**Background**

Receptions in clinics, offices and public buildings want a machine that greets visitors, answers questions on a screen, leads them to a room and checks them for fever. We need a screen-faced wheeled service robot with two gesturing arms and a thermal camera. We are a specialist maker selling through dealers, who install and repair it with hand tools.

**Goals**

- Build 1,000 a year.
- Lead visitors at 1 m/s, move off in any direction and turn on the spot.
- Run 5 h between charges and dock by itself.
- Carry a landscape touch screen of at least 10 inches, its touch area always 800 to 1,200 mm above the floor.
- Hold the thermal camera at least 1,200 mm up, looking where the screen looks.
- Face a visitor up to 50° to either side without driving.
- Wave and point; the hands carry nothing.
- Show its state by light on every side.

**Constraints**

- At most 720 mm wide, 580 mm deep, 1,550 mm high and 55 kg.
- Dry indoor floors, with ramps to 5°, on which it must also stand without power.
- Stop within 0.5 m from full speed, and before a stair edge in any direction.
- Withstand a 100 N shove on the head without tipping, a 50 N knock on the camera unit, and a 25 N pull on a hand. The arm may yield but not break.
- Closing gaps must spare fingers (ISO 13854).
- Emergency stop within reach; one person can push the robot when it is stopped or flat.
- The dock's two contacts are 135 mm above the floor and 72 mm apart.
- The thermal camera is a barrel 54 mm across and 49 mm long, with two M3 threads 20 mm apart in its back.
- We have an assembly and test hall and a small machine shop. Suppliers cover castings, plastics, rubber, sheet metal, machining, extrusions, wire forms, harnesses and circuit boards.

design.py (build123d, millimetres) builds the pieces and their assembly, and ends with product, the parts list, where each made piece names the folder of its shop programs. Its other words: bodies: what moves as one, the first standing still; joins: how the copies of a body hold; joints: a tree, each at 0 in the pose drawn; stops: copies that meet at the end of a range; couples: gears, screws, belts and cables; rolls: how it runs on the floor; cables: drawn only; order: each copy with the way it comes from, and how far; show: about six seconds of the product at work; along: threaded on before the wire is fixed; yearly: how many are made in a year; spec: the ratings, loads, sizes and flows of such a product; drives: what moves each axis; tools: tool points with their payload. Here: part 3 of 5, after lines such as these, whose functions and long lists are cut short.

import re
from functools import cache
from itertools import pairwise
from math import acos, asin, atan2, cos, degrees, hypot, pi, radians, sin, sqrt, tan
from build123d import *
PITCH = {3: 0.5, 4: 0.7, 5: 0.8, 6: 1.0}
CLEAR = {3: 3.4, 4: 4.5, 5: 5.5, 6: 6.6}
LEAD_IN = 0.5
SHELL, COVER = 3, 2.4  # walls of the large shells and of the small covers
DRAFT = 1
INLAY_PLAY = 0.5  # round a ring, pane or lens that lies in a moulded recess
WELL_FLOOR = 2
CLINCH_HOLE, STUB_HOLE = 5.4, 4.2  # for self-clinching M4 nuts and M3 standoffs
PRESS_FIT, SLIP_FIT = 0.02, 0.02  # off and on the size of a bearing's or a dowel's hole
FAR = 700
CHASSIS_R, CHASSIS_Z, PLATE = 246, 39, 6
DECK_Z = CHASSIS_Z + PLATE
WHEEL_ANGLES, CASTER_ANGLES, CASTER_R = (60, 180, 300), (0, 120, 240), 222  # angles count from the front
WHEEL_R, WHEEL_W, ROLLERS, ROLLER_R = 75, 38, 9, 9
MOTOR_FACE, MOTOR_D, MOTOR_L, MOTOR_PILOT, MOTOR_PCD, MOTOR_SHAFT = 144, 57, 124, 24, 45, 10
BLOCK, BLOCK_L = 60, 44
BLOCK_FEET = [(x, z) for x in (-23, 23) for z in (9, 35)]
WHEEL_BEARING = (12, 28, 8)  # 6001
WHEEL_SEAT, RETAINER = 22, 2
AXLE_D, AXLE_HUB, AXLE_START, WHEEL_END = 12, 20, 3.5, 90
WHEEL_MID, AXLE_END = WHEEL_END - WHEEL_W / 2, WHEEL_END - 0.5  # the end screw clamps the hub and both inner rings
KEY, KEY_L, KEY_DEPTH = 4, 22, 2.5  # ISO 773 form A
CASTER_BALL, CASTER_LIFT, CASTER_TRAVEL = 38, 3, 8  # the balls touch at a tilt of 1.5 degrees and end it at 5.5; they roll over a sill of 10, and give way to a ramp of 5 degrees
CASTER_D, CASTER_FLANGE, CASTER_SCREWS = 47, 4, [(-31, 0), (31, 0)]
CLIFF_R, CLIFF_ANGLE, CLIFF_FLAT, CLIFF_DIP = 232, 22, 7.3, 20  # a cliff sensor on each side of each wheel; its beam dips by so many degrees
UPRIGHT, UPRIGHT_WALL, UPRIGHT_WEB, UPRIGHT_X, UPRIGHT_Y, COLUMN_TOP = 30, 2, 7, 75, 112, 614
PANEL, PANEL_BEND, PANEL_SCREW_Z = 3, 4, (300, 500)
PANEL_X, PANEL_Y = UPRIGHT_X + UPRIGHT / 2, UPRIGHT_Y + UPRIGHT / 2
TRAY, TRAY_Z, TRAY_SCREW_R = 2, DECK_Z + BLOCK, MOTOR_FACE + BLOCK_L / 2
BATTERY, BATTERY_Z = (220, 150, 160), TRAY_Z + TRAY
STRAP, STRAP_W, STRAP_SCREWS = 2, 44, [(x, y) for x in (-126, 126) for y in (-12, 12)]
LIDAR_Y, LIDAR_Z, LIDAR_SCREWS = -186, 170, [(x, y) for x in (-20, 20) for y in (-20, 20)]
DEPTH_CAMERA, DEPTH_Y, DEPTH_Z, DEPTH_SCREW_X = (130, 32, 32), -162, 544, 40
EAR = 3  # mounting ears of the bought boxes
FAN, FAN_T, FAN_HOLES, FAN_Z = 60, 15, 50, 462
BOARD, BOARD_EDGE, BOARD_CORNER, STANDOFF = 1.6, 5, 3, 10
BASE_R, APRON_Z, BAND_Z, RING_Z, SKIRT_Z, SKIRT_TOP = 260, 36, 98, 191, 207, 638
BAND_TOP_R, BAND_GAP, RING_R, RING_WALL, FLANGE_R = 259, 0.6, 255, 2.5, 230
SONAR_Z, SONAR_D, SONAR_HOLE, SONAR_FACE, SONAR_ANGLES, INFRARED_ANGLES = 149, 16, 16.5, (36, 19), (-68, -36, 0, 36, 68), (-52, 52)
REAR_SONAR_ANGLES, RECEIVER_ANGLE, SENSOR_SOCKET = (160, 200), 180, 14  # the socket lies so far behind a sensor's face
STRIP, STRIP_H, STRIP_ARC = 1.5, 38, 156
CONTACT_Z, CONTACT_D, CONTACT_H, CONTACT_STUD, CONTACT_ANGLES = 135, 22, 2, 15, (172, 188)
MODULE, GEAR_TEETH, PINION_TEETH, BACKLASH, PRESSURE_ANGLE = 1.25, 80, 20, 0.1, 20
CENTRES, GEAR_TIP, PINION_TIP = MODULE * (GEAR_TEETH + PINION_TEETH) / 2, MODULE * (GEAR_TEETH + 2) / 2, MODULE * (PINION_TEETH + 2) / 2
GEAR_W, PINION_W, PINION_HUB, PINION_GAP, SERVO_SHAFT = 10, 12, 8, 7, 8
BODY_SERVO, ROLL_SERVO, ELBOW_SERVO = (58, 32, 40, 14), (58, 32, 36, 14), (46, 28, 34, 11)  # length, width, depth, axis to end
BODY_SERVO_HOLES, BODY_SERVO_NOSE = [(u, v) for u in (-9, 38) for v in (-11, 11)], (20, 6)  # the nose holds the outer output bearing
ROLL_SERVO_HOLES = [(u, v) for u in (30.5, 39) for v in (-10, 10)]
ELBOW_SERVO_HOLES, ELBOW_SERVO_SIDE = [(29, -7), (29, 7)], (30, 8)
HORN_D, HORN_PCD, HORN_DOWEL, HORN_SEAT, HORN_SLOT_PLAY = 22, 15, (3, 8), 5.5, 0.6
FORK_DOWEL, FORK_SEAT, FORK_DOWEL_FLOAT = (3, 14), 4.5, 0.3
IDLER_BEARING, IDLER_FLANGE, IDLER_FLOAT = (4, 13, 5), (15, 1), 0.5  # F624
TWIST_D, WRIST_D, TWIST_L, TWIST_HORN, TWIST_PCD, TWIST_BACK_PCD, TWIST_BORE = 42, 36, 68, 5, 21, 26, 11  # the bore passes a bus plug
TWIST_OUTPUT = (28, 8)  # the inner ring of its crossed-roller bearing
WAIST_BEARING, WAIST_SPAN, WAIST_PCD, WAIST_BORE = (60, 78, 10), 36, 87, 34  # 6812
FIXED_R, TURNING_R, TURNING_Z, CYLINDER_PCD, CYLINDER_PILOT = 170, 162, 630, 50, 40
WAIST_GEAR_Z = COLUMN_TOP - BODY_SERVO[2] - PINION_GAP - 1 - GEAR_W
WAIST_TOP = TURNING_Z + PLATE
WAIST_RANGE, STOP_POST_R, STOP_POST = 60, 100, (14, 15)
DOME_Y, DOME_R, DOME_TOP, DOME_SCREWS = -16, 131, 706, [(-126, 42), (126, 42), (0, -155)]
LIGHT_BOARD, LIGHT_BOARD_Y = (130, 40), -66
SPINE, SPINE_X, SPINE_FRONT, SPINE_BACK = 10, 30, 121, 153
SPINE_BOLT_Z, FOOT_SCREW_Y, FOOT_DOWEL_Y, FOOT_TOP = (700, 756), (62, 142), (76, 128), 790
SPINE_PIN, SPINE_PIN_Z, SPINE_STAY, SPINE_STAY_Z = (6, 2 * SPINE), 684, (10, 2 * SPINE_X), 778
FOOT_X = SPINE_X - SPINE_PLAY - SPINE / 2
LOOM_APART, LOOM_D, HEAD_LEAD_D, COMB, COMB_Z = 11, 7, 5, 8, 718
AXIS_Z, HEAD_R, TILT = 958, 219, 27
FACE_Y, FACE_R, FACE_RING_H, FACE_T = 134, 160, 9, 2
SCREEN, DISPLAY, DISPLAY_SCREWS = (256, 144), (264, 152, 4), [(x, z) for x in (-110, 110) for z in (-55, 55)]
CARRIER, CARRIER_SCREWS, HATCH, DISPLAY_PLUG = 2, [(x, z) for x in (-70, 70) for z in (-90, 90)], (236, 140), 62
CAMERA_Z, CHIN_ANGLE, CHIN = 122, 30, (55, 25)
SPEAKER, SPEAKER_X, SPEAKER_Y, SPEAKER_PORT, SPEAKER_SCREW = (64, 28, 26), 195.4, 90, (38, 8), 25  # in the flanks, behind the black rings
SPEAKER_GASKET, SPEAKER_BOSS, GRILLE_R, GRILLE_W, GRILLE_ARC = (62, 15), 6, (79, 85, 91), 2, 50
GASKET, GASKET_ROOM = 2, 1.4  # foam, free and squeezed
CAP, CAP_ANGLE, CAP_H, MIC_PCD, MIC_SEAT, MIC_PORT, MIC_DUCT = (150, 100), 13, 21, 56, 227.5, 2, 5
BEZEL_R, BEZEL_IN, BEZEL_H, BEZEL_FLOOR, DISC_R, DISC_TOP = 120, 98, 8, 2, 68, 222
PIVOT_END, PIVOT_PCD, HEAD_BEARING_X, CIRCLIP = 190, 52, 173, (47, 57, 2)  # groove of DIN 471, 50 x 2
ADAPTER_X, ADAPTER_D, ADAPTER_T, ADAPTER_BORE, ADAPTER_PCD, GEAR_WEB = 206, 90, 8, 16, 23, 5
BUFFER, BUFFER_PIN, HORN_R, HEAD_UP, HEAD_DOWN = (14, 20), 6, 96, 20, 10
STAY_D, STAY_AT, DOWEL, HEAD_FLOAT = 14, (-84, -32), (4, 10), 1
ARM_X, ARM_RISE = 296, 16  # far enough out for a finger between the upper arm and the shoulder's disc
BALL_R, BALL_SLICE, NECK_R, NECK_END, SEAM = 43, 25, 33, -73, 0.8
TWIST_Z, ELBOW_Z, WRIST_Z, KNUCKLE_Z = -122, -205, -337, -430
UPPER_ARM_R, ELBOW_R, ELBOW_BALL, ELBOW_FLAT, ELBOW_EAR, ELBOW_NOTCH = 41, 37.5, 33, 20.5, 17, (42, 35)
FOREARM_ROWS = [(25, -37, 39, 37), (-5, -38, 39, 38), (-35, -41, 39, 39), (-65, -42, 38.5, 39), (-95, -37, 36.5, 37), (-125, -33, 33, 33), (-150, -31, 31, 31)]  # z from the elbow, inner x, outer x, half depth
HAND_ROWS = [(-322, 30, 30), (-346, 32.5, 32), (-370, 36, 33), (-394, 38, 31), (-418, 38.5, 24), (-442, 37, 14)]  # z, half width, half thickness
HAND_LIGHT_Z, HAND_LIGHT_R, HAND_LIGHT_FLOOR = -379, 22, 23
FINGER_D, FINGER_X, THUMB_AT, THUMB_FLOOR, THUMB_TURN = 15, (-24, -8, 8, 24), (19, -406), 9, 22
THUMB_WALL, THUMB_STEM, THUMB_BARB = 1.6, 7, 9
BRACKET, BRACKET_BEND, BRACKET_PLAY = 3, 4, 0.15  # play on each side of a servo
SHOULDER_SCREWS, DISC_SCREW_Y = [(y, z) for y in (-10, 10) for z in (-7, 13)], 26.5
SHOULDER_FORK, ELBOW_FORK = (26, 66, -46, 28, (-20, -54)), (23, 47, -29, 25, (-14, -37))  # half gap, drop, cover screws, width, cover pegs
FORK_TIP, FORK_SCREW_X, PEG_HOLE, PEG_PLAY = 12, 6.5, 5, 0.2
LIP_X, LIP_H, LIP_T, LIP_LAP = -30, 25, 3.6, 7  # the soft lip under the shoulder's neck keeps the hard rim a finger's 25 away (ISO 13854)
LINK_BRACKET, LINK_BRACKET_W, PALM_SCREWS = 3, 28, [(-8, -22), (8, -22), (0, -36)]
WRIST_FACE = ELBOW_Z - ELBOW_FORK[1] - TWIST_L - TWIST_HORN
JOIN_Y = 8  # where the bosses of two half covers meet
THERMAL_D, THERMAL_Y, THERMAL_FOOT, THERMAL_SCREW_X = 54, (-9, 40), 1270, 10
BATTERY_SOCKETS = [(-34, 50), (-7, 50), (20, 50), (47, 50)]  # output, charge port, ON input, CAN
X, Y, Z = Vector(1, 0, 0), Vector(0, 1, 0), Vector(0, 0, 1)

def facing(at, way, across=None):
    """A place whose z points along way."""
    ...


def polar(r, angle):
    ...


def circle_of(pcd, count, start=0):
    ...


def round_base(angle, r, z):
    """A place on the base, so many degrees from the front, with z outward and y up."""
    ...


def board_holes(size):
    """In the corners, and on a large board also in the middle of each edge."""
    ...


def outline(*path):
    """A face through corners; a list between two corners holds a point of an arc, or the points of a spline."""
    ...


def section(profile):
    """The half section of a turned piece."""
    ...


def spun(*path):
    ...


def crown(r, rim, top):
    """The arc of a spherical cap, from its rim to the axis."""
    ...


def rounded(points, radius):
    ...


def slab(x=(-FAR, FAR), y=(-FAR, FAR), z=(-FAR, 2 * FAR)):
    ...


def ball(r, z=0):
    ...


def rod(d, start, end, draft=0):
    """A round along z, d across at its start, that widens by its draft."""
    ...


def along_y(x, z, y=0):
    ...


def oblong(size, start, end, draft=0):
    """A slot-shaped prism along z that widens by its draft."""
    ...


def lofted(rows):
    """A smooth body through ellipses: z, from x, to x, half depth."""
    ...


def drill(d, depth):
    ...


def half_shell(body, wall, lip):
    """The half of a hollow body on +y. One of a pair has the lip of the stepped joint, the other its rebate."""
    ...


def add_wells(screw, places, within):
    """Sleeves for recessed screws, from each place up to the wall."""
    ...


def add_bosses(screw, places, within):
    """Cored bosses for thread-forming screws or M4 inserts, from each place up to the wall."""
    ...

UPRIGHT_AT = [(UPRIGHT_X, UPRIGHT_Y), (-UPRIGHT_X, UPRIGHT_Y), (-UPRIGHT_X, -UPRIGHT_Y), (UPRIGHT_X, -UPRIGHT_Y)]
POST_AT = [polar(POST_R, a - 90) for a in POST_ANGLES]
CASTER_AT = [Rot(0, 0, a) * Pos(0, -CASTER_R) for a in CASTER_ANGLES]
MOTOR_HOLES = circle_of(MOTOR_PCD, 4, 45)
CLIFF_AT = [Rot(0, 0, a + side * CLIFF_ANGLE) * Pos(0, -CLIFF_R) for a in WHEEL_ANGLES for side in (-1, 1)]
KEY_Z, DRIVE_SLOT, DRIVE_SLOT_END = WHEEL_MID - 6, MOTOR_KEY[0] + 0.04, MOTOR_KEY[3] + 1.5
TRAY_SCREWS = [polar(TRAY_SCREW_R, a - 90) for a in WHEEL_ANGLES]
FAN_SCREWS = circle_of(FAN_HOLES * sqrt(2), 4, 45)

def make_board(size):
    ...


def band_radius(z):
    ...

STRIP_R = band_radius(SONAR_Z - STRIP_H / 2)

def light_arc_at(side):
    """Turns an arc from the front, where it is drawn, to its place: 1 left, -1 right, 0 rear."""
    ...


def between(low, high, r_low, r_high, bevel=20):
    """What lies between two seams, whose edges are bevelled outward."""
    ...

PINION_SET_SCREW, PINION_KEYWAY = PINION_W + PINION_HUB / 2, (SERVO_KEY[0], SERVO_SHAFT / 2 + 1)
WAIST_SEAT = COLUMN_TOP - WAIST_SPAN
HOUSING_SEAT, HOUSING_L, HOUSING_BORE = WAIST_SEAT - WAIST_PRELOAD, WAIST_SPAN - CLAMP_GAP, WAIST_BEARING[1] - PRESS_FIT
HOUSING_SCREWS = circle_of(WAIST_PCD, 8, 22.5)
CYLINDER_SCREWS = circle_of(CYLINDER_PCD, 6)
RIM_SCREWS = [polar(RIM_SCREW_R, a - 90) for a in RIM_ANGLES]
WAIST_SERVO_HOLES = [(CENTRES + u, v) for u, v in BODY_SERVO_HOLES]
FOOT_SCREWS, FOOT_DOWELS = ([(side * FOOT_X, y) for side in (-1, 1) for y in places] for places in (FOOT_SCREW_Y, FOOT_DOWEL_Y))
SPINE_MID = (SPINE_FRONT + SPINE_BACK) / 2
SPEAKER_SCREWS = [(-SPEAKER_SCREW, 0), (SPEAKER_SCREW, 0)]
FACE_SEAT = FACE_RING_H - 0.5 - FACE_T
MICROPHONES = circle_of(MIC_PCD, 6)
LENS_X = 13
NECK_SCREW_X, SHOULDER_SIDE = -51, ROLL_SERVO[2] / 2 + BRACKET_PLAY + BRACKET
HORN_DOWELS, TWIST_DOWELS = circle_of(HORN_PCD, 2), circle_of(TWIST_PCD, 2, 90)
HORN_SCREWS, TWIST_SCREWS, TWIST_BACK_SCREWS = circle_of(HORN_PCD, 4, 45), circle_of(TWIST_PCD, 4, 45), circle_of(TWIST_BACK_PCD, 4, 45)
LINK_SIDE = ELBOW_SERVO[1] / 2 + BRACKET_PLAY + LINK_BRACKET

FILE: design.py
# ---------------------------------------------------------------- arm covers
# Each is drawn on +y for the left arm. The rear half has the recessed screws, and is also screwed to the link's metal.
COVER_SCREWS = {  # screws that join the halves (x, z), screws into the metal (x, z), and the metal's face (y)
    "shoulder": ([(-49, -24.5), (-49, 24.5)], [(NECK_SCREW_X, 0)], SHOULDER_SIDE),
    "upper arm": ([(-28, -95), (28, -95)], [(x, SHOULDER_FORK[2]) for x in (-FORK_SCREW_X, FORK_SCREW_X)], SHOULDER_FORK[0] + BRACKET),
    "elbow": ([(-24, -146), (24, -146)], [(v, ELBOW_Z + u) for u, v in ELBOW_SERVO_HOLES], ELBOW_SERVO[2] / 2),
    "forearm": ([(-25, -283), (25, -283)], [(x, ELBOW_Z + ELBOW_FORK[2]) for x in (-FORK_SCREW_X, FORK_SCREW_X)], ELBOW_FORK[0] + BRACKET),
    "hand": ([(-13, -384), (13, -384)], [(x, WRIST_FACE + z) for x, z in PALM_SCREWS], LINK_SIDE),
}


def cover_wells(link, way=1):
    joins, fixes, face = COVER_SCREWS[link]
    return [(2.9, along_y(way * x, z, -JOIN_Y)) for x, z in joins] + [(3, along_y(way * x, z, face)) for x, z in fixes]


def add_fastenings(link, body, rear):
    if rear:
        for screw, at in cover_wells(link):
            add_wells(screw, [at], body(0.7))
    else:
        add_bosses(2.9, [along_y(x, z, JOIN_Y) for x, z in COVER_SCREWS[link][0]], body(0.7))


def add_pegs(fork, axis_z, body):
    """Two cored pegs line a cover up in its leg of the fork; two stops keep the horn's dowels in, which face the front on the left arm and the rear on the right"""
    gap, r = fork[0], (PEG_HOLE - PEG_PLAY) / 2
    peg = spun((1.3, 0.3), (r - 0.4, 0.3), (r, 0.7), (r + 0.03, BRACKET + 0.3), (3.1, BRACKET + 0.3), (3.3, 20), (1.1, 20))
    add([along_y(0, axis_z + z, gap) * peg & body(0.7) for z in fork[4]])
    add([along_y(x, axis_z + z, gap - FORK_SEAT + FORK_DOWEL[1] + FORK_DOWEL_FLOAT) * rod(2.4, 0, 10, DRAFT) & body(0.7) for x, z in HORN_DOWELS])


CAP_RIM = sqrt(BALL_R**2 - BALL_SLICE**2)


@cache
def shoulder_body(inset):
    """The middle slice of the ball, on its neck."""
    neck = facing((0, 0, 0), X, -Z) * spun((0, NECK_END - 8), (NECK_R - inset, NECK_END - 4), (NECK_R - inset, -10), (0, -10))
    seat = along_y(0, 0, BALL_SLICE - inset * 0.85) * rod(2 * (CAP_RIM + SEAM + inset), 0, 30, 3)
    return (ball(BALL_R - inset) + neck) - seat


@cache
def make_shoulder_cover(rear):
    with BuildPart() as cover:
        add(half_shell(shoulder_body, COVER, lip=not rear))
        add(facing((0, 0, 0), X, -Z) * between(NECK_END, 100, NECK_R - 1, NECK_R), mode=Mode.INTERSECT)
        with Locations(along_y(0, 0, BALL_SLICE + 1)):
            drill(58, COVER + 2)
        add_fastenings("shoulder", shoulder_body, rear)
    return cover.part


@cache
def upper_arm_body(inset):
    r = UPPER_ARM_R - inset
    sleeve = spun((0, -12 - inset), (30 - inset / 2, -18 - inset), (r - 3, -22 - inset * 0.8), [(r - 0.8, -50), (r, -85)], (r - 0.6, TWIST_Z - 6), (0, TWIST_Z - 10))
    return ball(BALL_R - inset) + sleeve


def neck_room(more=0):
    return facing((0, 0, 0), X, -Z) * rod(2 * (NECK_R + SEAM + more), -60, -20) - (ball(BALL_R + SEAM) & slab(y=(BALL_SLICE + SEAM, FAR)))


def ball_room():
    """What the shoulder's slice and neck take out of the upper arm."""
    r = BALL_R + SEAM
    lip = polar(r, -38)
    room = spun((0, -r), [polar(r, -65)], lip, (55, lip[1] - 4), (55, 60), (0, 60)) & slab(y=(-BALL_SLICE - SEAM, BALL_SLICE + SEAM))
    return room + neck_room()


def lip_room(lap=0):
    """What the soft lip takes of the upper arm; its edges have draft."""
    low, top, lean = -NECK_R - LIP_H - lap, -18, 50 * tan(radians(DRAFT))
    side = rounded([(-60, top), (-60, low), (LIP_X, low), (LIP_X, top)], 4)
    return Solid.extrude(Pos(0, -5, 0) * (Plane.XZ * side), (lean, 50, -lean))


@cache
def make_upper_arm_lip():
    """Soft rubber, flush with the cover and bonded behind its rim"""
    with BuildPart() as lip:
        add(upper_arm_body(0) & slab(y=(0.05, FAR)))
        add(lip_room(LIP_LAP), mode=Mode.INTERSECT)
        add([upper_arm_body(LIP_T), ball_room(), upper_arm_body(-1) - upper_arm_body(COVER) - lip_room()], mode=Mode.SUBTRACT)
    return lip.part


@cache
def make_upper_arm_cover(rear):
    """Its ear closes the ball on one side."""
    with BuildPart() as cover:
        add(half_shell(upper_arm_body, COVER, lip=not rear))
        add(between(TWIST_Z + 0.5, 100, UPPER_ARM_R - 1.5, UPPER_ARM_R), mode=Mode.INTERSECT)
        add([ball_room(), lip_room()], mode=Mode.SUBTRACT)
        add_fastenings("upper arm", upper_arm_body, rear)
        add_pegs(SHOULDER_FORK, 0, upper_arm_body)
    return cover.part


@cache
def elbow_body(inset):
    """A sleeve, cut away on the side that folds, which ends in a flattened ball."""
    r, end = ELBOW_R - inset, ELBOW_Z + ELBOW_EAR + 2 + inset
    sleeve = spun((0, end - 2), (r - 5, end), [(r - 2.6, end + 1.5)], (r - 1.6, end + 4), [(r - 0.8, -163), (r - 0.2, -141)], (r, TWIST_Z + 4), (0, TWIST_Z + 8))
    notch = Pos(0, 0, ELBOW_Z) * Rot(0, -ELBOW_NOTCH[0], 0) * Rot(0, 0, -2) * slab(x=(-100, inset), y=(-60, 60), z=(-100, 100))
    return (sleeve - notch) + (ball(ELBOW_BALL - inset, ELBOW_Z) & slab(y=(-FAR, ELBOW_FLAT - inset)))


@cache
def make_elbow_cover(rear):
    """The halves butt, and are lined up by their screws."""
    with BuildPart() as cover:
        add(elbow_body(0) & slab(y=(0.01, FAR)))
        add(elbow_body(COVER), mode=Mode.SUBTRACT)
        add(between(-300, TWIST_Z - 1, ELBOW_R, ELBOW_R - 1), mode=Mode.INTERSECT)
        with Locations(along_y(0, ELBOW_Z - 3, ELBOW_FLAT + 1)):
            drill(40, COVER + 3)
        add_fastenings("elbow", elbow_body, rear)
    return cover.part


@cache
def forearm_body(inset):
    return lofted([(ELBOW_Z + z, x0 + inset, x1 - inset, depth - inset) for z, x0, x1, depth in FOREARM_ROWS])


@cache
def make_forearm_cover(rear):
    """Its rim runs over the elbow's axis in an ear, and drops on the side that folds."""
    fold = lambda r: polar(r, -90 - ELBOW_NOTCH[1])
    rim = outline((60, ELBOW_EAR), (0, ELBOW_EAR), [polar(ELBOW_EAR, 150)], polar(ELBOW_EAR, 212), fold(32), fold(100), (-60, 60), (60, 60))
    with BuildPart() as cover:
        add(half_shell(forearm_body, COVER, lip=not rear))
        add(between(WRIST_Z + 0.9, 0, 31, 60), mode=Mode.INTERSECT)
        add(Solid.extrude(Pos(0, -10, ELBOW_Z + 1.4) * Plane.XZ.location * rim, (0, 60, -1.8)), mode=Mode.SUBTRACT)
        add_fastenings("forearm", forearm_body, rear)
        add_pegs(ELBOW_FORK, ELBOW_Z, forearm_body)
    return cover.part


@cache
def hand_body(inset):
    """x runs across the knuckles; the end wall has draft."""
    body = lofted([(z, inset - wide, wide - inset, thick - inset) for z, wide, thick in HAND_ROWS])
    return body - Pos(0, 0, KNUCKLE_Z + inset) * Rot(2, 0, 0) * slab((-60, 60), (-60, 60), (-60, 0))


def light_recess(more=0):
    return along_y(0, HAND_LIGHT_Z, HAND_LIGHT_FLOOR - more) * rod(2 * (HAND_LIGHT_R + more), 0, 20, DRAFT)


def thumb_socket(more=0):
    return along_y(*THUMB_AT, THUMB_FLOOR - more) * rod(FINGER_D - 0.5 + 2 * more, 0, 30, 0.6)


FINGER_NECK = (5.5, 4)  # half axes of the oval that keeps a finger from turning


def finger_notches(more=0):
    return [Solid.extrude(Face(Pos(x, 0, KNUCKLE_Z - 1) * Wire([Edge.make_ellipse(*(half + more for half in FINGER_NECK))])), Z * (COVER + 2)) for x in FINGER_X]


def hand_half(rear):
    """The stepped joint runs along the sides and ends short of the knuckles."""
    add(half_shell(hand_body, COVER, lip=not rear))
    if not rear:
        add(slab(y=(-FAR, 0.02), z=(-FAR, HAND_ROWS[3][0])), mode=Mode.SUBTRACT)
    add(between(-500, WRIST_Z - 0.9, 60, 30), mode=Mode.INTERSECT)
    add(finger_notches(), mode=Mode.SUBTRACT)


@cache
def make_hand_back():
    with BuildPart() as back:
        hand_half(rear=False)
        add(light_recess(1.8) & hand_body(0.7))
        add_bosses(2.9, [along_y(x, z, JOIN_Y) for x, z in COVER_SCREWS["hand"][0]], slab(y=(0, HAND_LIGHT_FLOOR - 1)))
        add(light_recess(), mode=Mode.SUBTRACT)
        with Locations(along_y(0, HAND_LIGHT_Z + 4, HAND_LIGHT_FLOOR)):
            drill(6, 2)
    return back.part


@cache
def make_palm():
    with BuildPart() as palm:
        hand_half(rear=True)
        add(thumb_socket(THUMB_WALL) & hand_body(0.7))
        add(thumb_socket(), mode=Mode.SUBTRACT)
        with Locations(along_y(*THUMB_AT, THUMB_FLOOR)):
            drill(THUMB_STEM, THUMB_WALL)
        add_fastenings("hand", hand_body, rear=True)
    return palm.part


def lens_body(inset):
    r = HAND_LIGHT_R - INLAY_PLAY - inset
    return spun((0, -inset), (r, -inset), *crown(r - 0.15, 7 - inset * 0.65, 11.2 - inset))


@cache
def make_hand_lens():
    with BuildPart() as lens:
        add(lens_body(0))
        add(lens_body(1.8), mode=Mode.SUBTRACT)
    return lens.part


def add_phalanges(start, bones):
    """Straight bones in the yz plane, each with its length and its angle from straight down toward +y, and a knuckle at its end."""
    at = Vector(start)
    for k, (length, angle) in enumerate(bones):
        way = Vector(0, sin(radians(angle)), -cos(radians(angle)))
        d = FINGER_D - 0.5 * k
        add(facing(at, way, Y.cross(Z).cross(way)) * rod(d, 0, length))
        at += way * length
        add(Pos(at) * Rot(0, 90, 0) * ball(d / 2 + 0.25))


@cache
def make_finger():
    with BuildPart() as finger:
        with BuildSketch():
            Ellipse(*FINGER_NECK)
        extrude(amount=COVER + 1)
        add(rod(FINGER_D - 2, COVER + 0.2, COVER + 3))
        add_phalanges((0, 0, 0), [(19, 0), (15, 10), (13, 24)])
    return finger.part


@cache
def make_thumb():
    """Soft; its barb is pulled through the floor of the palm's socket."""
    neck = THUMB_WALL + 0.1
    with BuildPart() as thumb:
        add(facing((0, 0, 0), -Y, X) * spun((0, 0), (THUMB_STEM / 2, 0), (THUMB_STEM / 2, neck), (THUMB_BARB / 2, neck), (THUMB_BARB / 2, neck + 1), (2.5, neck + 4), (0, neck + 4)))
        add_phalanges((0, 0, 0), [(22, 90), (18, 28), (15, 12)])
    return thumb.part


@cache
def disc_body(inset):
    """A shallow cone with a collar, above its axis, that meets the shoulder's neck; x points up."""
    top = DISC_TOP - ADAPTER_X - inset
    cone = spun((0, -3), (DISC_R - inset + 0.1, -3), (DISC_R - inset, 3 - inset / 2), [(52 - inset / 3, top - 5)], (30, top), (0, top))
    neck = Pos(ARM_RISE, 0, 0)
    if not inset:
        cone += neck * rod(2 * NECK_R + 0.4, top + 0.4, 4, DRAFT)
    return cone - neck * Pos(0, 0, WELL_FLOOR - inset) * rod(2 * (NECK_R - 2.2 + inset), 0, 30, DRAFT)


@cache
def make_shoulder_disc():
    with BuildPart() as disc:
        add(disc_body(0) & slab(z=(0, 50)))
        add(disc_body(WELL_FLOOR), mode=Mode.SUBTRACT)
        with BuildSketch():
            with Locations((ARM_RISE - 1, 0)):
                RectangleRounded(42, 43, 2)
            with Locations(*[(ARM_RISE, y) for y in (-DISC_SCREW_Y, DISC_SCREW_Y)]):
                Circle(CLEAR[3] / 2)
        extrude(amount=WELL_FLOOR, mode=Mode.SUBTRACT)
    return disc.part


# ---------------------------------------------------------------- standard parts
CAP_HEAD = {3: (5.5, 3, 2.5), 4: (7, 4, 3), 5: (8.5, 5, 4), 6: (10, 6, 5)}  # ISO 4762: across, high, key
BUTTON_HEAD = {3: (5.7, 1.65, 2), 4: (7.6, 2.2, 2.5), 5: (9.5, 2.75, 3), 6: (10.5, 3.3, 4)}  # ISO 7380


@cache
def make_screw(kind, d, length):
    across, high, key = {"cap": CAP_HEAD, "button": BUTTON_HEAD}[kind][d]
    crown = [(across / 2, high, 0.1 * high)] if kind == "cap" else [(across / 2, 0.15 * high), (0.45 * across, 0.4 * high), (0.62 * key, high)]
    with BuildPart() as screw:
        revolve(section([(0, -length), (d / 2, -length, 0.12 * d), (d / 2, 0), (across / 2, 0), *crown, (0, high)]), Axis.Z)
        with BuildSketch(Plane.XY.offset(high)):
            RegularPolygon(key / 2, 6, major_radius=False)
        extrude(amount=-0.55 * high, mode=Mode.SUBTRACT)
    return screw.part


@cache
def make_tapping_screw(d, length):
    with BuildPart() as screw:
        revolve(section([(0, -length), (0.1 * d, -length), (d / 2, 0.8 * d - length), (d / 2, 0), (0.95 * d, 0), (0.95 * d, 0.48 * d), (0.62 * d, 0.83 * d), (0, 0.83 * d)]), Axis.Z)
        with BuildSketch(Plane.XY.offset(0.83 * d)):
            Rectangle(d, 0.2 * d)
            Rectangle(0.2 * d, d)
        extrude(amount=-0.45 * d, mode=Mode.SUBTRACT)
    return screw.part


@cache
def make_pin(d, length, key=0):
    """Threaded rod or set screw."""
    with BuildPart() as pin:
        revolve(section([(0, -length), (d / 2, -length, 0.1 * d), (d / 2, 0, 0.05 * d), (0, 0)]), Axis.Z)
        if key:
            with BuildSketch():
                RegularPolygon(key / 2, 6, major_radius=False)
            extrude(amount=-key, mode=Mode.SUBTRACT)
    return pin.part

@cache
def make_dowel(d, length):
    with BuildPart() as dowel:
        revolve(section([(0, 0), (d / 2, 0, 0.1 * d), (d / 2, length, 0.1 * d), (0, length)]), Axis.Z)
    return dowel.part


@cache
def make_diamond_pin(d, length, land=0.8):
    """The second of two dowels: its head bears on two lands only, so that their distance need not be exact."""
    with BuildPart() as pin:
        add(make_dowel(d, length))
        with BuildSketch():
            Circle(d)
            Polygon((d / 2, -land / 2), (d / 2, land / 2), (0, d / 3), (-d / 2, land / 2), (-d / 2, -land / 2), (0, -d / 3), align=None, mode=Mode.SUBTRACT)
        extrude(amount=length / 2, mode=Mode.SUBTRACT)
    return pin.part


@cache
def make_ring(bore, outside, low, high):
    """Washers, inserts, clinch standoffs and light strips."""
    with BuildPart() as ring:
        revolve(section([(bore / 2, low), (outside / 2, low), (outside / 2, high), (bore / 2, high)]), Axis.Z)
    return ring.part


@cache
def make_bearing_ring(size, outer, flange=None):
    bore, outside, width = size
    split = bore + (0.32 if bore < 20 else 0.34) * (outside - bore)
    seat, race = (outside / 2, split / 2 + 0.3) if outer else (bore / 2, split / 2)
    with BuildPart() as ring:
        revolve(section([(seat, 0, 0.3), (race, 0), (race, width), (seat, width, 0.3)]), Axis.Z)
        if flange:
            add(make_ring(2 * race, flange[0], width - flange[1], width))
    return ring.part


@cache
def make_circlip():
    """Two turns of flat wire, drawn as one"""
    with BuildPart() as clip:
        with BuildSketch():
            Circle(CIRCLIP[1] / 2)
            Circle(CIRCLIP[0] / 2, mode=Mode.SUBTRACT)
            with Locations((-CIRCLIP[0] / 2, 0)):
                Rectangle(12, 4, mode=Mode.SUBTRACT)
        extrude(amount=CIRCLIP[2])
    return clip.part


@cache
def make_cable_bush(hole, length, flange):
    ribs = [(hole / 2 + rise, -length * at) for at, rise in ((1, -0.1), (0.6, 0.3), (0.6, 0), (0.2, 0.3), (0.2, 0), (0, 0))]
    with BuildPart() as bush:
        revolve(section([(hole / 2 - 0.8, -length), *ribs, (flange / 2, 0), (flange / 2, 1), (hole / 2 - 0.8, 1, 0.4)]), Axis.Z)
    return bush.part


@cache
def make_key():
    with BuildPart() as key:
        with BuildSketch():
            SlotOverall(KEY_L, KEY)
        extrude(amount=KEY)
    return key.part


@cache
def make_standoff():
    with BuildPart() as standoff:
        with BuildSketch():
            RegularPolygon(2.75, 6, major_radius=False)
        extrude(amount=STANDOFF)
        add(rod(3, 0, -5))
        with Locations((0, 0, STANDOFF)):
            drill(3, 7)
    return standoff.part


@cache
def make_clinch_nut():
    with BuildPart() as nut:
        revolve(section([(2, -0.9), (CLINCH_HOLE / 2, -0.9), (CLINCH_HOLE / 2, 0), (3.95, 0), (3.95, 2), (2, 2)]), Axis.Z)
    return nut.part


@cache
def make_nut(d, across, high):
    with BuildPart() as nut:
        with BuildSketch():
            RegularPolygon(across / 2, 6, major_radius=False)
            Circle(d / 2, mode=Mode.SUBTRACT)
        extrude(amount=high)
    return nut.part


# ---------------------------------------------------------------- bought units
def female(d, at, way, depth):
    return {"male": False, "d": d, "pitch": PITCH.get(d, 1), "from": list(at), "to": list(Vector(at) + way * depth)}


def male(d, start, end):
    return {"male": True, "d": d, "pitch": PITCH.get(d, 1), "from": [0, 0, start], "to": [0, 0, end]}


def add_threads(threads):
    for thread in threads:
        start, run = Vector(thread["from"]), Vector(thread["to"]) - Vector(thread["from"])
        add(facing(start, run) * rod(thread["d"], 0, run.length), mode=Mode.SUBTRACT)


MOTOR_THREADS = [female(4, (x, y, 0), -Z, 11) for x, y in MOTOR_HOLES]


@cache
def make_gearmotor():
    """From the tail: encoder, brake, motor, gearhead."""
    r, brake = MOTOR_D / 2, 32 - MOTOR_L
    with BuildPart() as motor:
        revolve(section([(0, -MOTOR_L), (21, -MOTOR_L, 1.5), (21, 12 - MOTOR_L), (25, 12 - MOTOR_L, 1), (25, brake), (r, brake, 2), (r, -46, 1), (r - 2.5, -46), (r - 2.5, -40), (r - 0.5, -40, 0.5), (r - 0.5, 0, 1),
                         (MOTOR_PILOT / 2 - 0.02, 0), (MOTOR_PILOT / 2 - 0.02, 3, 0.5), (MOTOR_SHAFT / 2 + 0.05, 3), (MOTOR_SHAFT / 2 + 0.05, -14), (0, -14)]), Axis.Z)
        add_threads(MOTOR_THREADS)
    return motor.part


@cache
def make_keyed_shaft(d, start, end, key):
    """The output of a gearmotor or a servo, with its key on +x."""
    width, high, first, last = key
    with BuildPart() as shaft:
        revolve(section([(0, start), (d / 2 - 0.01, start), (d / 2 - 0.01, end, LEAD_IN), (0, end)]), Axis.Z)
        with BuildSketch(Plane(origin=(0, 0, (first + last) / 2), x_dir=Z, z_dir=X)):
            SlotOverall(last - first, width - 0.02)
        extrude(amount=d / 2 + high)
    return shaft.part


ROLLER_AXIS, ROLLER_ROW, ROLLER_HALF = WHEEL_R - ROLLER_R, WHEEL_W / 4, 14.5


@cache
def make_omni_hub():
    half, boss = WHEEL_W / 2, BLOCK_L - WHEEL_MID
    with BuildPart() as hub:
        revolve(section([(AXLE_D / 2 + 0.02, boss), (8.5, boss), (8.5, -half), (18, -half), (22, 4 - half), (44, 4 - half), (48, 2 - half), (56, 2 - half), (56, half - 2), (48, half - 2), (44, half - 4),
                         (22, half - 4), (18, half), (AXLE_D / 2 + 0.02, half)]), Axis.Z)
        for row, start in ((1, -70), (-1, -90)):
            with BuildSketch(Plane.XY.offset(1.6 * row)):
                with PolarLocations(62, ROLLERS, start):
                    RectangleRounded(18, 11, 3)
            extrude(amount=row * (half - 3.6))
        with BuildSketch():
            with PolarLocations(33, 6):
                Circle(7)
            with Locations((AXLE_D / 2, 0)):
                Rectangle(3.6, KEY + 0.03)
        extrude(amount=-boss, both=True, mode=Mode.SUBTRACT)
    return hub.part


@cache
def make_omni_rollers():
    """Both rows of barrel rollers; each turns freely on its pin, but they are drawn as one piece on a ring"""
    end = sqrt(WHEEL_R**2 - ROLLER_HALF**2) - ROLLER_AXIS
    barrel = Rot(90, 0, 0) * spun((0, -ROLLER_HALF), (end, -ROLLER_HALF), [(ROLLER_R, 0)], (end, ROLLER_HALF), (0, ROLLER_HALF))
    with BuildPart() as rollers:
        add(make_ring(112.2, 2 * ROLLER_AXIS + 3, -1.5, 1.5))
        for row, start in ((1, -90), (-1, -70)):
            with Locations((0, 0, row * ROLLER_ROW)):
                with PolarLocations(ROLLER_AXIS, ROLLERS, start):
                    add(barrel)
    return rollers.part


CASTER_DROP = CHASSIS_Z - CASTER_LIFT - CASTER_BALL / 2
PLUNGER_R, PLUNGER_LIP, PLUNGER_TOP = CASTER_BALL / 2 + 1.5, 28, 32


@cache
def make_caster():
    """The housing bears with its flange under the chassis, and guides the plunger; the spring in it is not drawn"""
    roof, top = PLUNGER_TOP + CASTER_TRAVEL, 60
    with BuildPart() as caster:
        with BuildSketch():
            SlotOverall(2 * CASTER_SCREWS[1][0] + 16, 16)
            Circle(CASTER_D / 2)
            with Locations(*CASTER_SCREWS):
                Circle(CLEAR[5] / 2, mode=Mode.SUBTRACT)
        extrude(amount=-CASTER_FLANGE)
        revolve(section([(0, 0), (CASTER_D / 2, 0), (CASTER_D / 2, top, 1), (0, top)]), Axis.Z)
        add([rod(2 * PLUNGER_R + 0.1, -CASTER_FLANGE, roof), rod(2 * PLUNGER_R + 2.1, PLUNGER_LIP, roof)], mode=Mode.SUBTRACT)
    return caster.part


@cache
def make_caster_plunger():
    """Its rim stands higher than a sill."""
    rim = -CASTER_DROP - 8
    with BuildPart() as plunger:
        revolve(section([(0, rim), (PLUNGER_R - 2, rim), (PLUNGER_R, rim + 4), (PLUNGER_R, PLUNGER_LIP), (PLUNGER_R + 1, PLUNGER_LIP), (PLUNGER_R + 1, PLUNGER_TOP), (0, PLUNGER_TOP)]), Axis.Z)
        add(ball(CASTER_BALL / 2 + 0.05, -CASTER_DROP), mode=Mode.SUBTRACT)
    return plunger.part


@cache
def make_cliff_sensor():
    """Its slanted face looks at the floor beyond the wheel; a flat on the barrel keeps it turned outward."""
    with BuildPart() as sensor:
        revolve(section([(0, -8), (9.5, -8, 0.5), (9.5, 0), (SONAR_D / 2, 0), (SONAR_D / 2, 16, 0.5), (0, 16)]), Axis.Z)
        add([slab(y=(CLIFF_FLAT, 20), z=(0, 20)), Pos(0, -9, -1) * Rot(CLIFF_DIP - 90, 0, 0) * slab((-20, 20), (-20, 20), (-20, 0))], mode=Mode.SUBTRACT)
    return sensor.part


def add_sockets(places, size=(9, 5)):
    """The pockets of keyed plugs."""
    with BuildSketch() as pocket:
        Rectangle(*size)
        with Locations((0, size[1] / 2)):
            Rectangle(size[0] / 3, 1.2)
    add([at * Solid.extrude(pocket.face(), -Z * 4) for at in places], mode=Mode.SUBTRACT)


@cache
def make_battery():
    with BuildPart() as pack:
        with BuildSketch():
            RectangleRounded(*BATTERY[:2], 6)
        extrude(amount=BATTERY[2])
        fillet(pack.edges().filter_by(Plane.XY), 3)
        add_sockets([Pos(x, y, BATTERY[2]) for x, y in BATTERY_SOCKETS], (18, 10))
    return pack.part


@cache
def make_eared_box(size, holes, fins=False):
    """Drivers, converter and computer: a case on a plate with screw ears, and sockets in both ends."""
    with BuildPart() as box:
        with BuildSketch():
            RectangleRounded(2 * holes[-1][0] + 12, size[1], 3)
            with Locations(*holes):
                Circle(CLEAR[3] / 2, mode=Mode.SUBTRACT)
        extrude(amount=EAR)
        Box(*size, align=(Align.CENTER, Align.CENTER, Align.MIN))
        if fins:
            with BuildSketch(Plane.XY.offset(size[2])):
                with GridLocations(10, 0, int(size[0] // 10) - 1, 1):
                    Rectangle(6, size[1])
            extrude(amount=-7, mode=Mode.SUBTRACT)
        add_sockets([facing((way * size[0] / 2, v, 13), X * way, Y) for way in (-1, 1) for v in (-42, -14, 14, 42) if abs(v) < size[1] / 2], (16, 8))
    return box.part


@cache
def make_module_board(size, parts):
    """A bought circuit board with the blocks of its sink and sockets."""
    with BuildPart() as board:
        add(make_board(size))
        for x, y, length, width, height in parts:
            with Locations((x, y, BOARD)):
                Box(length, width, height, align=(Align.CENTER, Align.CENTER, Align.MIN))
    return board.part


CONTROLLER_PARTS = ((0, 0, 14, 14, 1.6), (-25, 4, 5, 5, 1.2), (0, -29, 80, 8, 9), (0, 29, 80, 8, 9), (-49, 0, 8, 36, 9), (49, 0, 8, 36, 9))
HEAD_COMPUTER_PARTS = ((0, 0, 50, 44, 14), (0, -38, 90, 10, 9), (0, 38, 90, 10, 9), (-53, 0, 10, 54, 9), (53, 0, 10, 54, 9))
LIDAR_THREADS = [female(3, (x, y, 0), Z, 6) for x, y in LIDAR_SCREWS]


@cache
def make_lidar():
    with BuildPart() as lidar:
        revolve(section([(0, 0), (36, 0, 1), (36, 19), (33, 19), (33, 21), (35, 21), (34, 41, 3), (0, 41)]), Axis.Z)
        add_threads(LIDAR_THREADS)
    return lidar.part


DEPTH_THREADS = [female(3, (x, 0, 0), Z, 6) for x in (-DEPTH_SCREW_X, DEPTH_SCREW_X)]


@cache
def make_depth_camera():
    length, depth, height = DEPTH_CAMERA
    with BuildPart() as camera:
        with BuildSketch(facing((0, -depth / 2, height / 2), -Y, X)) as front:
            RectangleRounded(length, height, 8)
        extrude(amount=-depth)
        with Locations(*[facing((x, -depth / 2, height / 2), -Y) for x in (-42, 0, 20, 42)]):
            drill(13, 1.5)
        add_threads(DEPTH_THREADS)
    return camera.part


@cache
def make_fan():
    """Frame and rotor are drawn as one piece"""
    with BuildPart() as fan:
        with BuildSketch():
            RectangleRounded(FAN, FAN, 4)
            Circle(FAN / 2 - 1.5, mode=Mode.SUBTRACT)
            Circle(13)
            with PolarLocations(20, 7):
                Rectangle(20, 3, rotation=20)
            with Locations(*FAN_SCREWS):
                Circle(CLEAR[3] / 2, mode=Mode.SUBTRACT)
        extrude(amount=FAN_T)
    return fan.part


@cache
def make_band_sensor(size):
    """Its face lies in a window of the strip, its threaded barrel passes through the band. The socket looks up, away from the wheels."""
    with BuildPart() as sensor:
        with BuildSketch(Plane.XY.offset(-2)):
            RectangleRounded(*size, 4.7)
        extrude(amount=2 + STRIP - 0.4)
        add(facing((0, 0, -STRIP_R), Y, X) * rod(2 * STRIP_R + 0.02, -30, 30), mode=Mode.SUBTRACT)
        add(rod(SONAR_D, 0.5, -18))
        add_sockets([along_y(0, -SENSOR_SOCKET, SONAR_D / 2)])
    return sensor.part


@cache
def make_chin_sonar():
    with BuildPart() as sonar:
        with BuildSketch(Plane.XY.offset(-4)):
            SlotOverall(*CHIN)
        extrude(amount=6)
        add(Pos(0, 0, -HEAD_R) * Rot(90, 0, 0) * (ball(HEAD_R + 1.5) - ball(HEAD_R + 0.02)), mode=Mode.INTERSECT)
        add(rod(SONAR_D, 1, -18))
    return sonar.part


@cache
def make_panel_button(d, head, high):
    """A button for a hole of 22 (IEC 60947-5-1) or 16; body and plunger are drawn as one piece"""
    crown = [(d / 2 + 3, 7), (d / 2 - 2, 7), (d / 2 - 2, high - 11), (head / 2, high - 11), (head / 2, high, 4)] if head > d else [(d / 2 + 1.5, high, 1)]
    with BuildPart() as button:
        revolve(section([(0, -32), (d / 2 - 1.5, -32), (d / 2 - 1.5, -12), (d / 2, -12), (d / 2, 0), (crown[0][0], 0), *crown, (0, high)]), Axis.Z)
    return button.part


@cache
def make_charge_socket():
    with BuildPart() as socket:
        revolve(section([(0, -20), (6.5, -20), (6.5, -12), (8, -12), (8, 0), (9.5, 0), (9.5, 2), (8, 2), (8, 7, 0.5), (6.3, 7), (6.3, -3), (0, -3)]), Axis.Z)
        add([Pos(x, y) * rod(2.4, -3, 4) for x, y in circle_of(6.4, 3, 90)])
    return socket.part


def servo_threads(size, holes, side=None):
    """Both faces of a servo have the same tapped holes."""
    depth = size[2]
    threads = [female(3, (u, v, z), way, 5 if side else 7) for u, v in holes for z, way in ((0, -Z), (-depth, Z))]
    if side:
        threads += [female(3, (side[0], way * size[1] / 2, z - depth / 2), -Y * way, 6) for way in (-1, 1) for z in (-side[1], side[1])]
    return threads


BODY_SERVO_THREADS = servo_threads(BODY_SERVO, BODY_SERVO_HOLES)
ROLL_HORN, ELBOW_HORN = SHOULDER_FORK[0] - ROLL_SERVO[2] / 2, ELBOW_FORK[0] - ELBOW_SERVO[2] / 2
ROLL_SERVO_THREADS = servo_threads(ROLL_SERVO, ROLL_SERVO_HOLES) + [female(4, (0, 0, IDLER_FLOAT - ROLL_SERVO[2] - ROLL_HORN), Z, 9)]
ELBOW_SERVO_THREADS = servo_threads(ELBOW_SERVO, ELBOW_SERVO_HOLES, ELBOW_SERVO_SIDE) + [female(4, (0, 0, IDLER_FLOAT - ELBOW_SERVO[2] - ELBOW_HORN), Z, 9)]


def make_box_servo(size, threads, idler=0):
    """The output is on z; the case runs along x, with two bus sockets in its far end. It has a stub for an idler bearing, or a nose."""
    length, width, depth, end = size
    with BuildPart() as case:
        with BuildSketch():
            with Locations((length / 2 - end, 0)):
                RectangleRounded(length, width, 3)
        extrude(amount=-depth)
        chamfer(case.edges().filter_by(Plane.XY), LEAD_IN)
        if idler:
            add(rod(6.5, -depth, IDLER_FLOAT - depth - idler))
        else:
            revolve(section([(0, 0), (BODY_SERVO_NOSE[0] / 2 - 0.01, 0), (BODY_SERVO_NOSE[0] / 2 - 0.01, BODY_SERVO_NOSE[1], LEAD_IN), (0, BODY_SERVO_NOSE[1])]), Axis.Z)
        add(rod(SERVO_SHAFT + 0.1, -10, 10), mode=Mode.SUBTRACT)
        add_threads(threads)
        add_sockets([facing((length - end, 0, z - depth / 2), X, Y) for z in (-7, 7)])
    return case.part


def add_dowel_seats(places, high, depth):
    """A horn takes one dowel in a hole and the other in a radial slot, so that their distance need not be exact."""
    d, (first, (x, y)) = HORN_DOWEL[0] + SLIP_FIT, places
    with BuildSketch(Plane.XY.offset(high)) as seats:
        with Locations(first):
            Circle(d / 2)
        with Locations((x, y)):
            SlotOverall(d + HORN_SLOT_PLAY, d, rotation=degrees(atan2(y, x)))
    extrude(seats.sketch, -depth, mode=Mode.SUBTRACT)


def horn_threads(holes, high):
    return [female(3, (x, y, high), -Z, 5.5) for x, y in holes]


@cache
def make_horn(high):
    with BuildPart() as horn:
        revolve(section([(0, -10), (SERVO_SHAFT / 2, -10), (SERVO_SHAFT / 2, 0.5), (HORN_D / 2, 0.5), (HORN_D / 2, high, 0.3), (0, high)]), Axis.Z)
        add_threads(horn_threads(HORN_SCREWS, high))
        add_dowel_seats(HORN_DOWELS, high, FORK_SEAT)
    return horn.part


TWIST_THREADS = [female(3, (x, y, -TWIST_L), Z, 7) for x, y in TWIST_BACK_SCREWS]


@cache
def make_round_servo(d):
    race, deep = TWIST_OUTPUT[0] / 2 + 0.05, -TWIST_OUTPUT[1] - 0.1
    with BuildPart() as case:
        revolve(section([(TWIST_BORE / 2, -TWIST_L), (d / 2 - 1, -TWIST_L, 0.5), (d / 2 - 1, 14 - TWIST_L), (d / 2, 14 - TWIST_L, 0.5), (d / 2, 0, 1), (race, 0), (race, deep), (TWIST_BORE / 2, deep)]), Axis.Z)
        add_threads(TWIST_THREADS)
        add_sockets([facing((way * (d / 2 - 1), 0, 8 - TWIST_L), X * way, Y) for way in (-1, 1)])
    return case.part


@cache
def make_hollow_horn():
    r, deep = TWIST_OUTPUT[0] / 2, -TWIST_OUTPUT[1]
    with BuildPart() as horn:
        revolve(section([(TWIST_BORE / 2, deep), (r, deep), (r, TWIST_HORN, 0.3), (TWIST_BORE / 2, TWIST_HORN)]), Axis.Z)
        add_threads(horn_threads(TWIST_SCREWS, TWIST_HORN))
        add_dowel_seats(TWIST_DOWELS, TWIST_HORN, HORN_SEAT)
    return horn.part


@cache
def make_buffer_pin():
    """A shoulder screw; the horn squeezes the rubber sleeve against it."""
    with BuildPart() as pin:
        revolve(section([(0, -BUFFER[1] - 9.5), (2.5, -BUFFER[1] - 9.5, LEAD_IN), (2.5, -BUFFER[1]), (BUFFER_PIN / 2, -BUFFER[1]), (BUFFER_PIN / 2, 0), (5, 0), (5, 4.5, LEAD_IN), (0, 4.5)]), Axis.Z)
        with BuildSketch(Plane.XY.offset(4.5)):
            RegularPolygon(1.5, 6, major_radius=False)
        extrude(amount=-2.5, mode=Mode.SUBTRACT)
    return pin.part


DISPLAY_THREADS = [female(3, (x, y, 0), Z, 4.5) for x, y in DISPLAY_SCREWS]


@cache
def make_display():
    with BuildPart() as display:
        with BuildSketch():
            RectangleRounded(*DISPLAY[:2], 8)
        extrude(amount=DISPLAY[2])
        with BuildSketch():
            Rectangle(*SCREEN)
        extrude(amount=FACE_SEAT + FACE_T - CARRIER)
        with Locations((0, DISPLAY_PLUG, -2)):
            Box(40, 10, 4)
        add_threads(DISPLAY_THREADS)
    return display.part


@cache
def make_face_camera():
    with BuildPart() as camera:
        Box(20, 20, 5, align=(Align.CENTER, Align.CENTER, Align.MIN))
        add(rod(8, 4, FACE_SEAT + FACE_T - 0.3))
    return camera.part


SPEAKER_THREADS = [female(3, (x, y, 0), -Z, 6) for x, y in SPEAKER_SCREWS]


@cache
def make_speaker():
    """A closed box; its two bosses seat on the flank and set the gasket's squeeze."""
    length, width, depth = SPEAKER
    with BuildPart() as speaker:
        with BuildSketch(Plane.XY.offset(-GASKET_ROOM)):
            with Locations((0, (width - SPEAKER_GASKET[1]) / 2)):
                RectangleRounded(length, width, 3)
        extrude(amount=-depth)
        add([Pos(at) * rod(SPEAKER_BOSS, -GASKET_ROOM, 0) for at in SPEAKER_SCREWS])
        add(oblong(SPEAKER_PORT, -GASKET_ROOM - 4, 0), mode=Mode.SUBTRACT)
        add_threads(SPEAKER_THREADS)
    return speaker.part


@cache
def make_microphone_board():
    """Each microphone listens through a hole in the board."""
    with BuildPart() as board:
        with BuildSketch():
            Circle(MIC_PCD / 2 + 5)
            with Locations((-18, 0), (18, 0)):
                Circle(1.2, mode=Mode.SUBTRACT)
            with Locations(*MICROPHONES):
                Circle(0.5, mode=Mode.SUBTRACT)
        extrude(amount=BOARD)
        with Locations(*[(x, y, BOARD + 0.5) for x, y in MICROPHONES]):
            Box(4, 3, 1)
    return board.part


THERMAL_THREADS = [female(3, (x, 0, 0), Z, 6) for x in (-THERMAL_SCREW_X, THERMAL_SCREW_X)]


@cache
def make_thermal_camera():
    length = THERMAL_Y[1] - THERMAL_Y[0]
    with BuildPart() as camera:
        revolve(section([(0, 0), (THERMAL_D / 2, 0, 2), (THERMAL_D / 2, length, 1), (0, length)]), Axis.Z)
        with Locations((-LENS_X, 0, length), (LENS_X, 0, length)):
            drill(16, 1)
            drill(9, 2.5)
        add_threads(THERMAL_THREADS)
    return camera.part


# ---------------------------------------------------------------- where each copy sits, in the order of assembly
# Screws and studs in metal are bought with a locking patch, and the gears are greased; neither is drawn
AT, PLACE, BODIES, JOINS = {}, {}, {"base": []}, []
HOME = Location()


def place(name, body, spots):
    """Adds copies of a piece to a body, and gives their names."""
    copies = []
    for spot in spots if isinstance(spots, list) else [spots]:
        AT.setdefault(name, []).append(spot)
        copies.append(copy := last(name))
        PLACE[copy] = spot
        BODIES.setdefault(body, []).append(copy)
    return copies


def last(name):
    return f"{name}-{len(AT[name])}"


def axis_of(spot, way=Z):
    return (spot * Pos(way)).position - spot.position


def listed(vector):
    return [round(v, 4) + 0.0 for v in vector]


def step(copies, way):
    """way: the move, or the moves, from their place outward. A bare direction moves a screw by its length, and other pieces by 40."""
    if isinstance(way, list):
        return {"put": copies, "path": [listed(move) for move in way]}
    length = re.search(r"\dx([\d.]+)-", copies[0])
    return {"put": copies, "from": listed(way.normalized()), "travel": round(way.length) if way.length > 2 else float(length[1]) + 3 if length else 40}


def fit(name, body, spots, way=1, join=None):
    """Steps that put copies in; without a way, or with only a distance, each comes down its own z. join: a piece that is there, and how they are joined."""
    copies, ways, own = place(name, body, spots), {}, isinstance(way, int)
    for copy in copies:
        ways.setdefault(str(listed(axis_of(PLACE[copy]))) if own else "", []).append(copy)
        if join:
            JOINS.append([copy, last(join[0]), join[1]])
    return [step(some, axis_of(PLACE[some[0]]) * way if own else way) for some in ways.values()]


def fit_unit(parts, way):
    """A bought unit whose parts (piece, body, place) go in together."""
    return [step([copy for part in parts for copy in place(*part)], way)]


def fit_bearing(name, inner, outer, spot, way):
    return fit_unit([(f"{name} inner ring", inner, spot), (f"{name} outer ring", outer, spot)], way)


def group(name, steps, way):
    return [{"group": name, "steps": steps}, step([f"@{name}"], way)]


def press(*pairs):
    JOINS.extend([last(a), last(b), "press"] for a, b in pairs)
    return []


def on(spot, holes, z=0, flip=False):
    """Places on a pattern of holes; flipped ones point the other way."""
    return [spot * Pos(x, y, z) * Rot(180 * flip, 0, 0) for x, y in holes]


def fit_board(name, body, spot, size):
    holes = board_holes(size)
    return fit("Standoff", body, on(spot, holes)) + fit(name, body, spot * Pos(0, 0, STANDOFF)) + fit("Screw M3x6", body, on(spot, holes, STANDOFF + BOARD))


def fit_servo(name, body, spot, way):
    """A body servo; its shaft is a body of its own, with the pinion."""
    return fit_unit([("Body servo", body, spot), ("Body servo shaft", f"{name} servo", spot * Rot(0, 0, 180 / PINION_TEETH))], way)


def fit_pinion(name, spot):
    at = spot * Pos(0, 0, PINION_GAP) * Rot(0, 0, 180 / PINION_TEETH)
    return fit("Pinion", f"{name} servo", at) + fit("Set screw M4x6", f"{name} servo", at * facing((-SERVO_SHAFT / 2 - 6, 0, PINION_SET_SCREW), -X))


def wheel_module(k, angle):
    at, wheel = round_base(angle, MOTOR_FACE, WHEEL_R), f"wheel {k}"
    out = axis_of(at)
    return group(f"wheel module {k}", [
        *fit("Wheel block", "base", at),
        *fit_bearing("Wheel bearing", wheel, "base", at * Pos(0, 0, WHEEL_SEAT), out),
        *fit("Wheel axle", wheel, at, -90),
        *fit("Wheel spacer", wheel, at * Pos(0, 0, WHEEL_SEAT + WHEEL_BEARING[2]), 60),
        *fit_bearing("Wheel bearing", wheel, "base", at * Pos(0, 0, BLOCK_L - WHEEL_BEARING[2]), out * 55),
        *fit("Bearing retainer", "base", at * Pos(0, 0, BLOCK_L), 50),
        *fit_unit([("Gearmotor", "base", at), ("Gearmotor shaft", wheel, at)], -out),
        *fit("Cap screw M4x55", "base", on(at, MOTOR_HOLES, BLOCK_L + RETAINER)),
        *fit("Key", wheel, at * facing((AXLE_D / 2 - KEY_DEPTH, 0, KEY_Z), X, Z)),
        *fit_unit([(name, wheel, at * Pos(0, 0, WHEEL_MID)) for name in ("Omni wheel hub", "Omni wheel rollers")], out),
        *fit("Wheel washer", wheel, at * Pos(0, 0, WHEEL_END)),
        *fit("Screw M5x10", wheel, at * Pos(0, 0, WHEEL_END + 1.2))], Z) + fit(
        "Screw M6x16", "base", [at * facing((x, CHASSIS_Z - WHEEL_R, z), -Y) for x, z in BLOCK_FEET])


def chassis():
    steps = fit("Chassis plate", "base", Pos(0, 0, CHASSIS_Z))
    for k, angle in enumerate(WHEEL_ANGLES, 1):
        steps += wheel_module(k, angle)
    for k, spot in enumerate(CASTER_AT, 1):
        at = Pos(0, 0, CHASSIS_Z) * spot
        steps += fit_unit([("Caster", "base", at), ("Caster plunger", f"caster {k}", at), ("Caster ball", f"caster {k}", at * Pos(0, 0, -CASTER_DROP))], -Z * 70)
        steps += fit("Screw M5x10", "base", on(at, CASTER_SCREWS, -CASTER_FLANGE, flip=True))
    return [*steps,
            *fit("Cliff sensor", "base", [Pos(0, 0, CHASSIS_Z) * at for at in CLIFF_AT], -Z),
            *fit("Sensor nut", "base", [Pos(0, 0, DECK_Z) * at for at in CLIFF_AT], 20),
            *group("tray", [*fit("Battery tray", "base", Pos(0, 0, TRAY_Z)), *fit("Clinch nut M4", "base", on(HOME, STRAP_SCREWS, TRAY_Z, flip=True), join=("Battery tray", "press"))], Z),
            *fit("Screw M5x10", "base", on(HOME, TRAY_SCREWS, BATTERY_Z)),
            *fit("Battery", "base", Pos(0, 0, BATTERY_Z)),
            *fit("Battery pad", "base", Pos(0, 0, BATTERY_Z + BATTERY[2]), join=("Battery", "glue")),
            *fit("Battery strap", "base", Pos(0, 0, BATTERY_Z)),
            *fit("Screw M4x8", "base", on(HOME, STRAP_SCREWS, BATTERY_Z + STRAP)),
            *fit("Upright", "base", [Pos(x, y, DECK_Z) * Rot(0, 0, 90 * k) for k, (x, y) in enumerate(UPRIGHT_AT)]),
            *fit("Screw M6x20", "base", on(HOME, UPRIGHT_AT, CHASSIS_Z, flip=True))]


WAIST_SERVO_AT = facing((CENTRES, 0, COLUMN_TOP - BODY_SERVO[2]), -Z, X)


def spine_foot(side, way):
    x, pressed = way * FOOT_X, ("Spine foot", "press")
    dowel, diamond = (Pos(x, y, WAIST_TOP - DOWEL[1] / 2) for y in FOOT_DOWEL_Y)
    return group(f"{side} spine foot", [
        *fit("Spine foot", "torso", facing((x - SPINE / 2, 0, 0), X, Y), Z),
        *fit("Dowel 4x10", "torso", dowel, -Z * 13, join=pressed),
        *fit("Diamond pin", "torso", diamond, -Z * 13, join=pressed),
        *fit("Dowel 6x20", "torso", facing((x - way * SPINE / 2, SPINE_MID, SPINE_PIN_Z), X * way), join=pressed)], Z)


def waist():
    turning = lambda: [
        *fit("Turning disc", "torso", Pos(0, 0, TURNING_Z)),
        *fit("Stop post", "torso", Pos(0, -STOP_POST_R, TURNING_Z - STOP_POST[1]), -Z),
        *fit("Screw M6x16", "torso", Pos(0, -STOP_POST_R, WAIST_TOP)),
        *spine_foot("left", 1), *spine_foot("right", -1),
        *fit("Screw M6x16", "torso", on(HOME, FOOT_SCREWS, TURNING_Z, flip=True)),
        *fit("Loom comb", "torso", Pos(0, SPINE_MID, COMB_Z), Y, join=("Spine foot", "glue"))]
    unit = [
        *fit("Waist housing", "base", Pos(0, 0, HOUSING_SEAT)),
        *fit_unit([("Waist bearing inner ring", "torso", Pos(0, 0, WAIST_SEAT)), ("Waist bearing outer ring", "base", Pos(0, 0, HOUSING_SEAT))], Z),
        *press(("Waist bearing outer ring", "Waist housing")),
        *fit("Waist spacer", "base", Pos(0, 0, HOUSING_SEAT + WAIST_BEARING[2])),
        *fit("Waist collar", "torso", Pos(0, 0, WAIST_SEAT + WAIST_BEARING[2])),
        *fit_bearing("Waist bearing", "torso", "base", Pos(0, 0, COLUMN_TOP - WAIST_BEARING[2]), Z),
        *press(("Waist bearing outer ring", "Waist housing")),
        *fit("Fixed disc", "base", Pos(0, 0, COLUMN_TOP)),
        *fit("Screw M4x16", "base", on(HOME, HOUSING_SCREWS, COLUMN_TOP + PLATE)),
        *fit_servo("waist", "base", WAIST_SERVO_AT, -Z),
        *fit("Screw M3x12", "base", on(HOME, WAIST_SERVO_HOLES, COLUMN_TOP + PLATE)),
        *fit_pinion("waist", WAIST_SERVO_AT),
        *fit("Waist cylinder", "torso", Pos(0, 0, WAIST_GEAR_Z), -Z),
        *fit("Waist collar", "torso", Pos(0, 0, COLUMN_TOP)),
        *group("turntable", turning(), Z),
        *fit("Screw M5x16", "torso", on(HOME, CYLINDER_SCREWS, WAIST_TOP))]
    return [*group("waist", unit, Z),
            *fit("Screw M6x20", "base", on(HOME, UPRIGHT_AT, COLUMN_TOP + PLATE)),
            *fit_board("Light board", "torso", Pos(0, LIGHT_BOARD_Y, WAIST_TOP), LIGHT_BOARD),
            *fit("Waist dome", "torso", Pos(0, DOME_Y, 0)),
            *fit("Screw M3x8", "torso", on(HOME, DOME_SCREWS, WAIST_TOP + RING_WALL)),
            *group("waist rim", [*fit("Waist rim", "torso", HOME), *fit("Insert M4", "torso", on(HOME, RIM_SCREWS, WAIST_TOP, flip=True), join=("Waist rim", "press"))], Z),
            *fit("Screw M4x12", "torso", on(HOME, RIM_SCREWS, TURNING_Z, flip=True), 40),
            *fit("Spine liner", "torso", HOME)]


def base_covers():
    contacts = [round_base(a, band_radius(CONTACT_Z - CONTACT_D / 2), CONTACT_Z) for a in CONTACT_ANGLES]
    sonars, infrared, receiver = ([round_base(a, STRIP_R, SONAR_Z) for a in angles] for angles in (SONAR_ANGLES + REAR_SONAR_ANGLES, INFRARED_ANGLES, [RECEIVER_ANGLE]))
    behind = lambda spots, more: [at * Pos(0, 0, -SHELL - more) * Rot(180, 0, 0) for at in spots]
    band = lambda: [
        *fit("Lower band", "base", HOME),
        *fit("Sonar strip", "base", HOME, -Y, join=("Lower band", "glue")),
        *fit("Sonar", "base", sonars),
        *fit("Infrared sensor", "base", infrared),
        *fit("Dock receiver", "base", receiver),
        *fit("Sensor nut", "base", behind(sonars + infrared + receiver, 0.47), 20),
        *fit("Dock contact", "base", contacts),
        *fit("Nut M5", "base", behind(contacts, 0.18), 20),
        *fit("Contact washer", "base", behind(contacts, 4.88), 20),
        *fit("Nut M5", "base", behind(contacts, 5.88), 20)]
    return [*fit("Apron", "base", HOME, -Z),
            *fit("Band post", "base", on(HOME, POST_AT, DECK_Z)),
            *fit("Screw M4x16", "base", on(HOME, POST_AT, APRON_Z, flip=True)),
            *group("band", band(), Z),
            *[one for name, side in (("left", 1), ("right", -1), ("rear", 0)) for one in fit(f"Light ring {name}", "base", light_arc_at(side))],
            *fit("Screw M4x12", "base", on(HOME, POST_AT, RING_Z + RING_WALL)),
            *fit("Light strip", "base", Pos(0, 0, RING_Z + RING_WALL), join=("Light ring rear", "glue"))]


FRONT_PANEL, REAR_PANEL = facing((0, -PANEL_Y, 0), -Y, X), facing((0, PANEL_Y, 0), Y, -X)
DRIVER_PANEL, COMPUTER_PANEL = facing((PANEL_X, 0, 0), X, Y), facing((-PANEL_X, 0, 0), -X, -Y)


def corners_of(half):
    return [(u, z) for u in (-half, half) for z in PANEL_SCREW_Z]
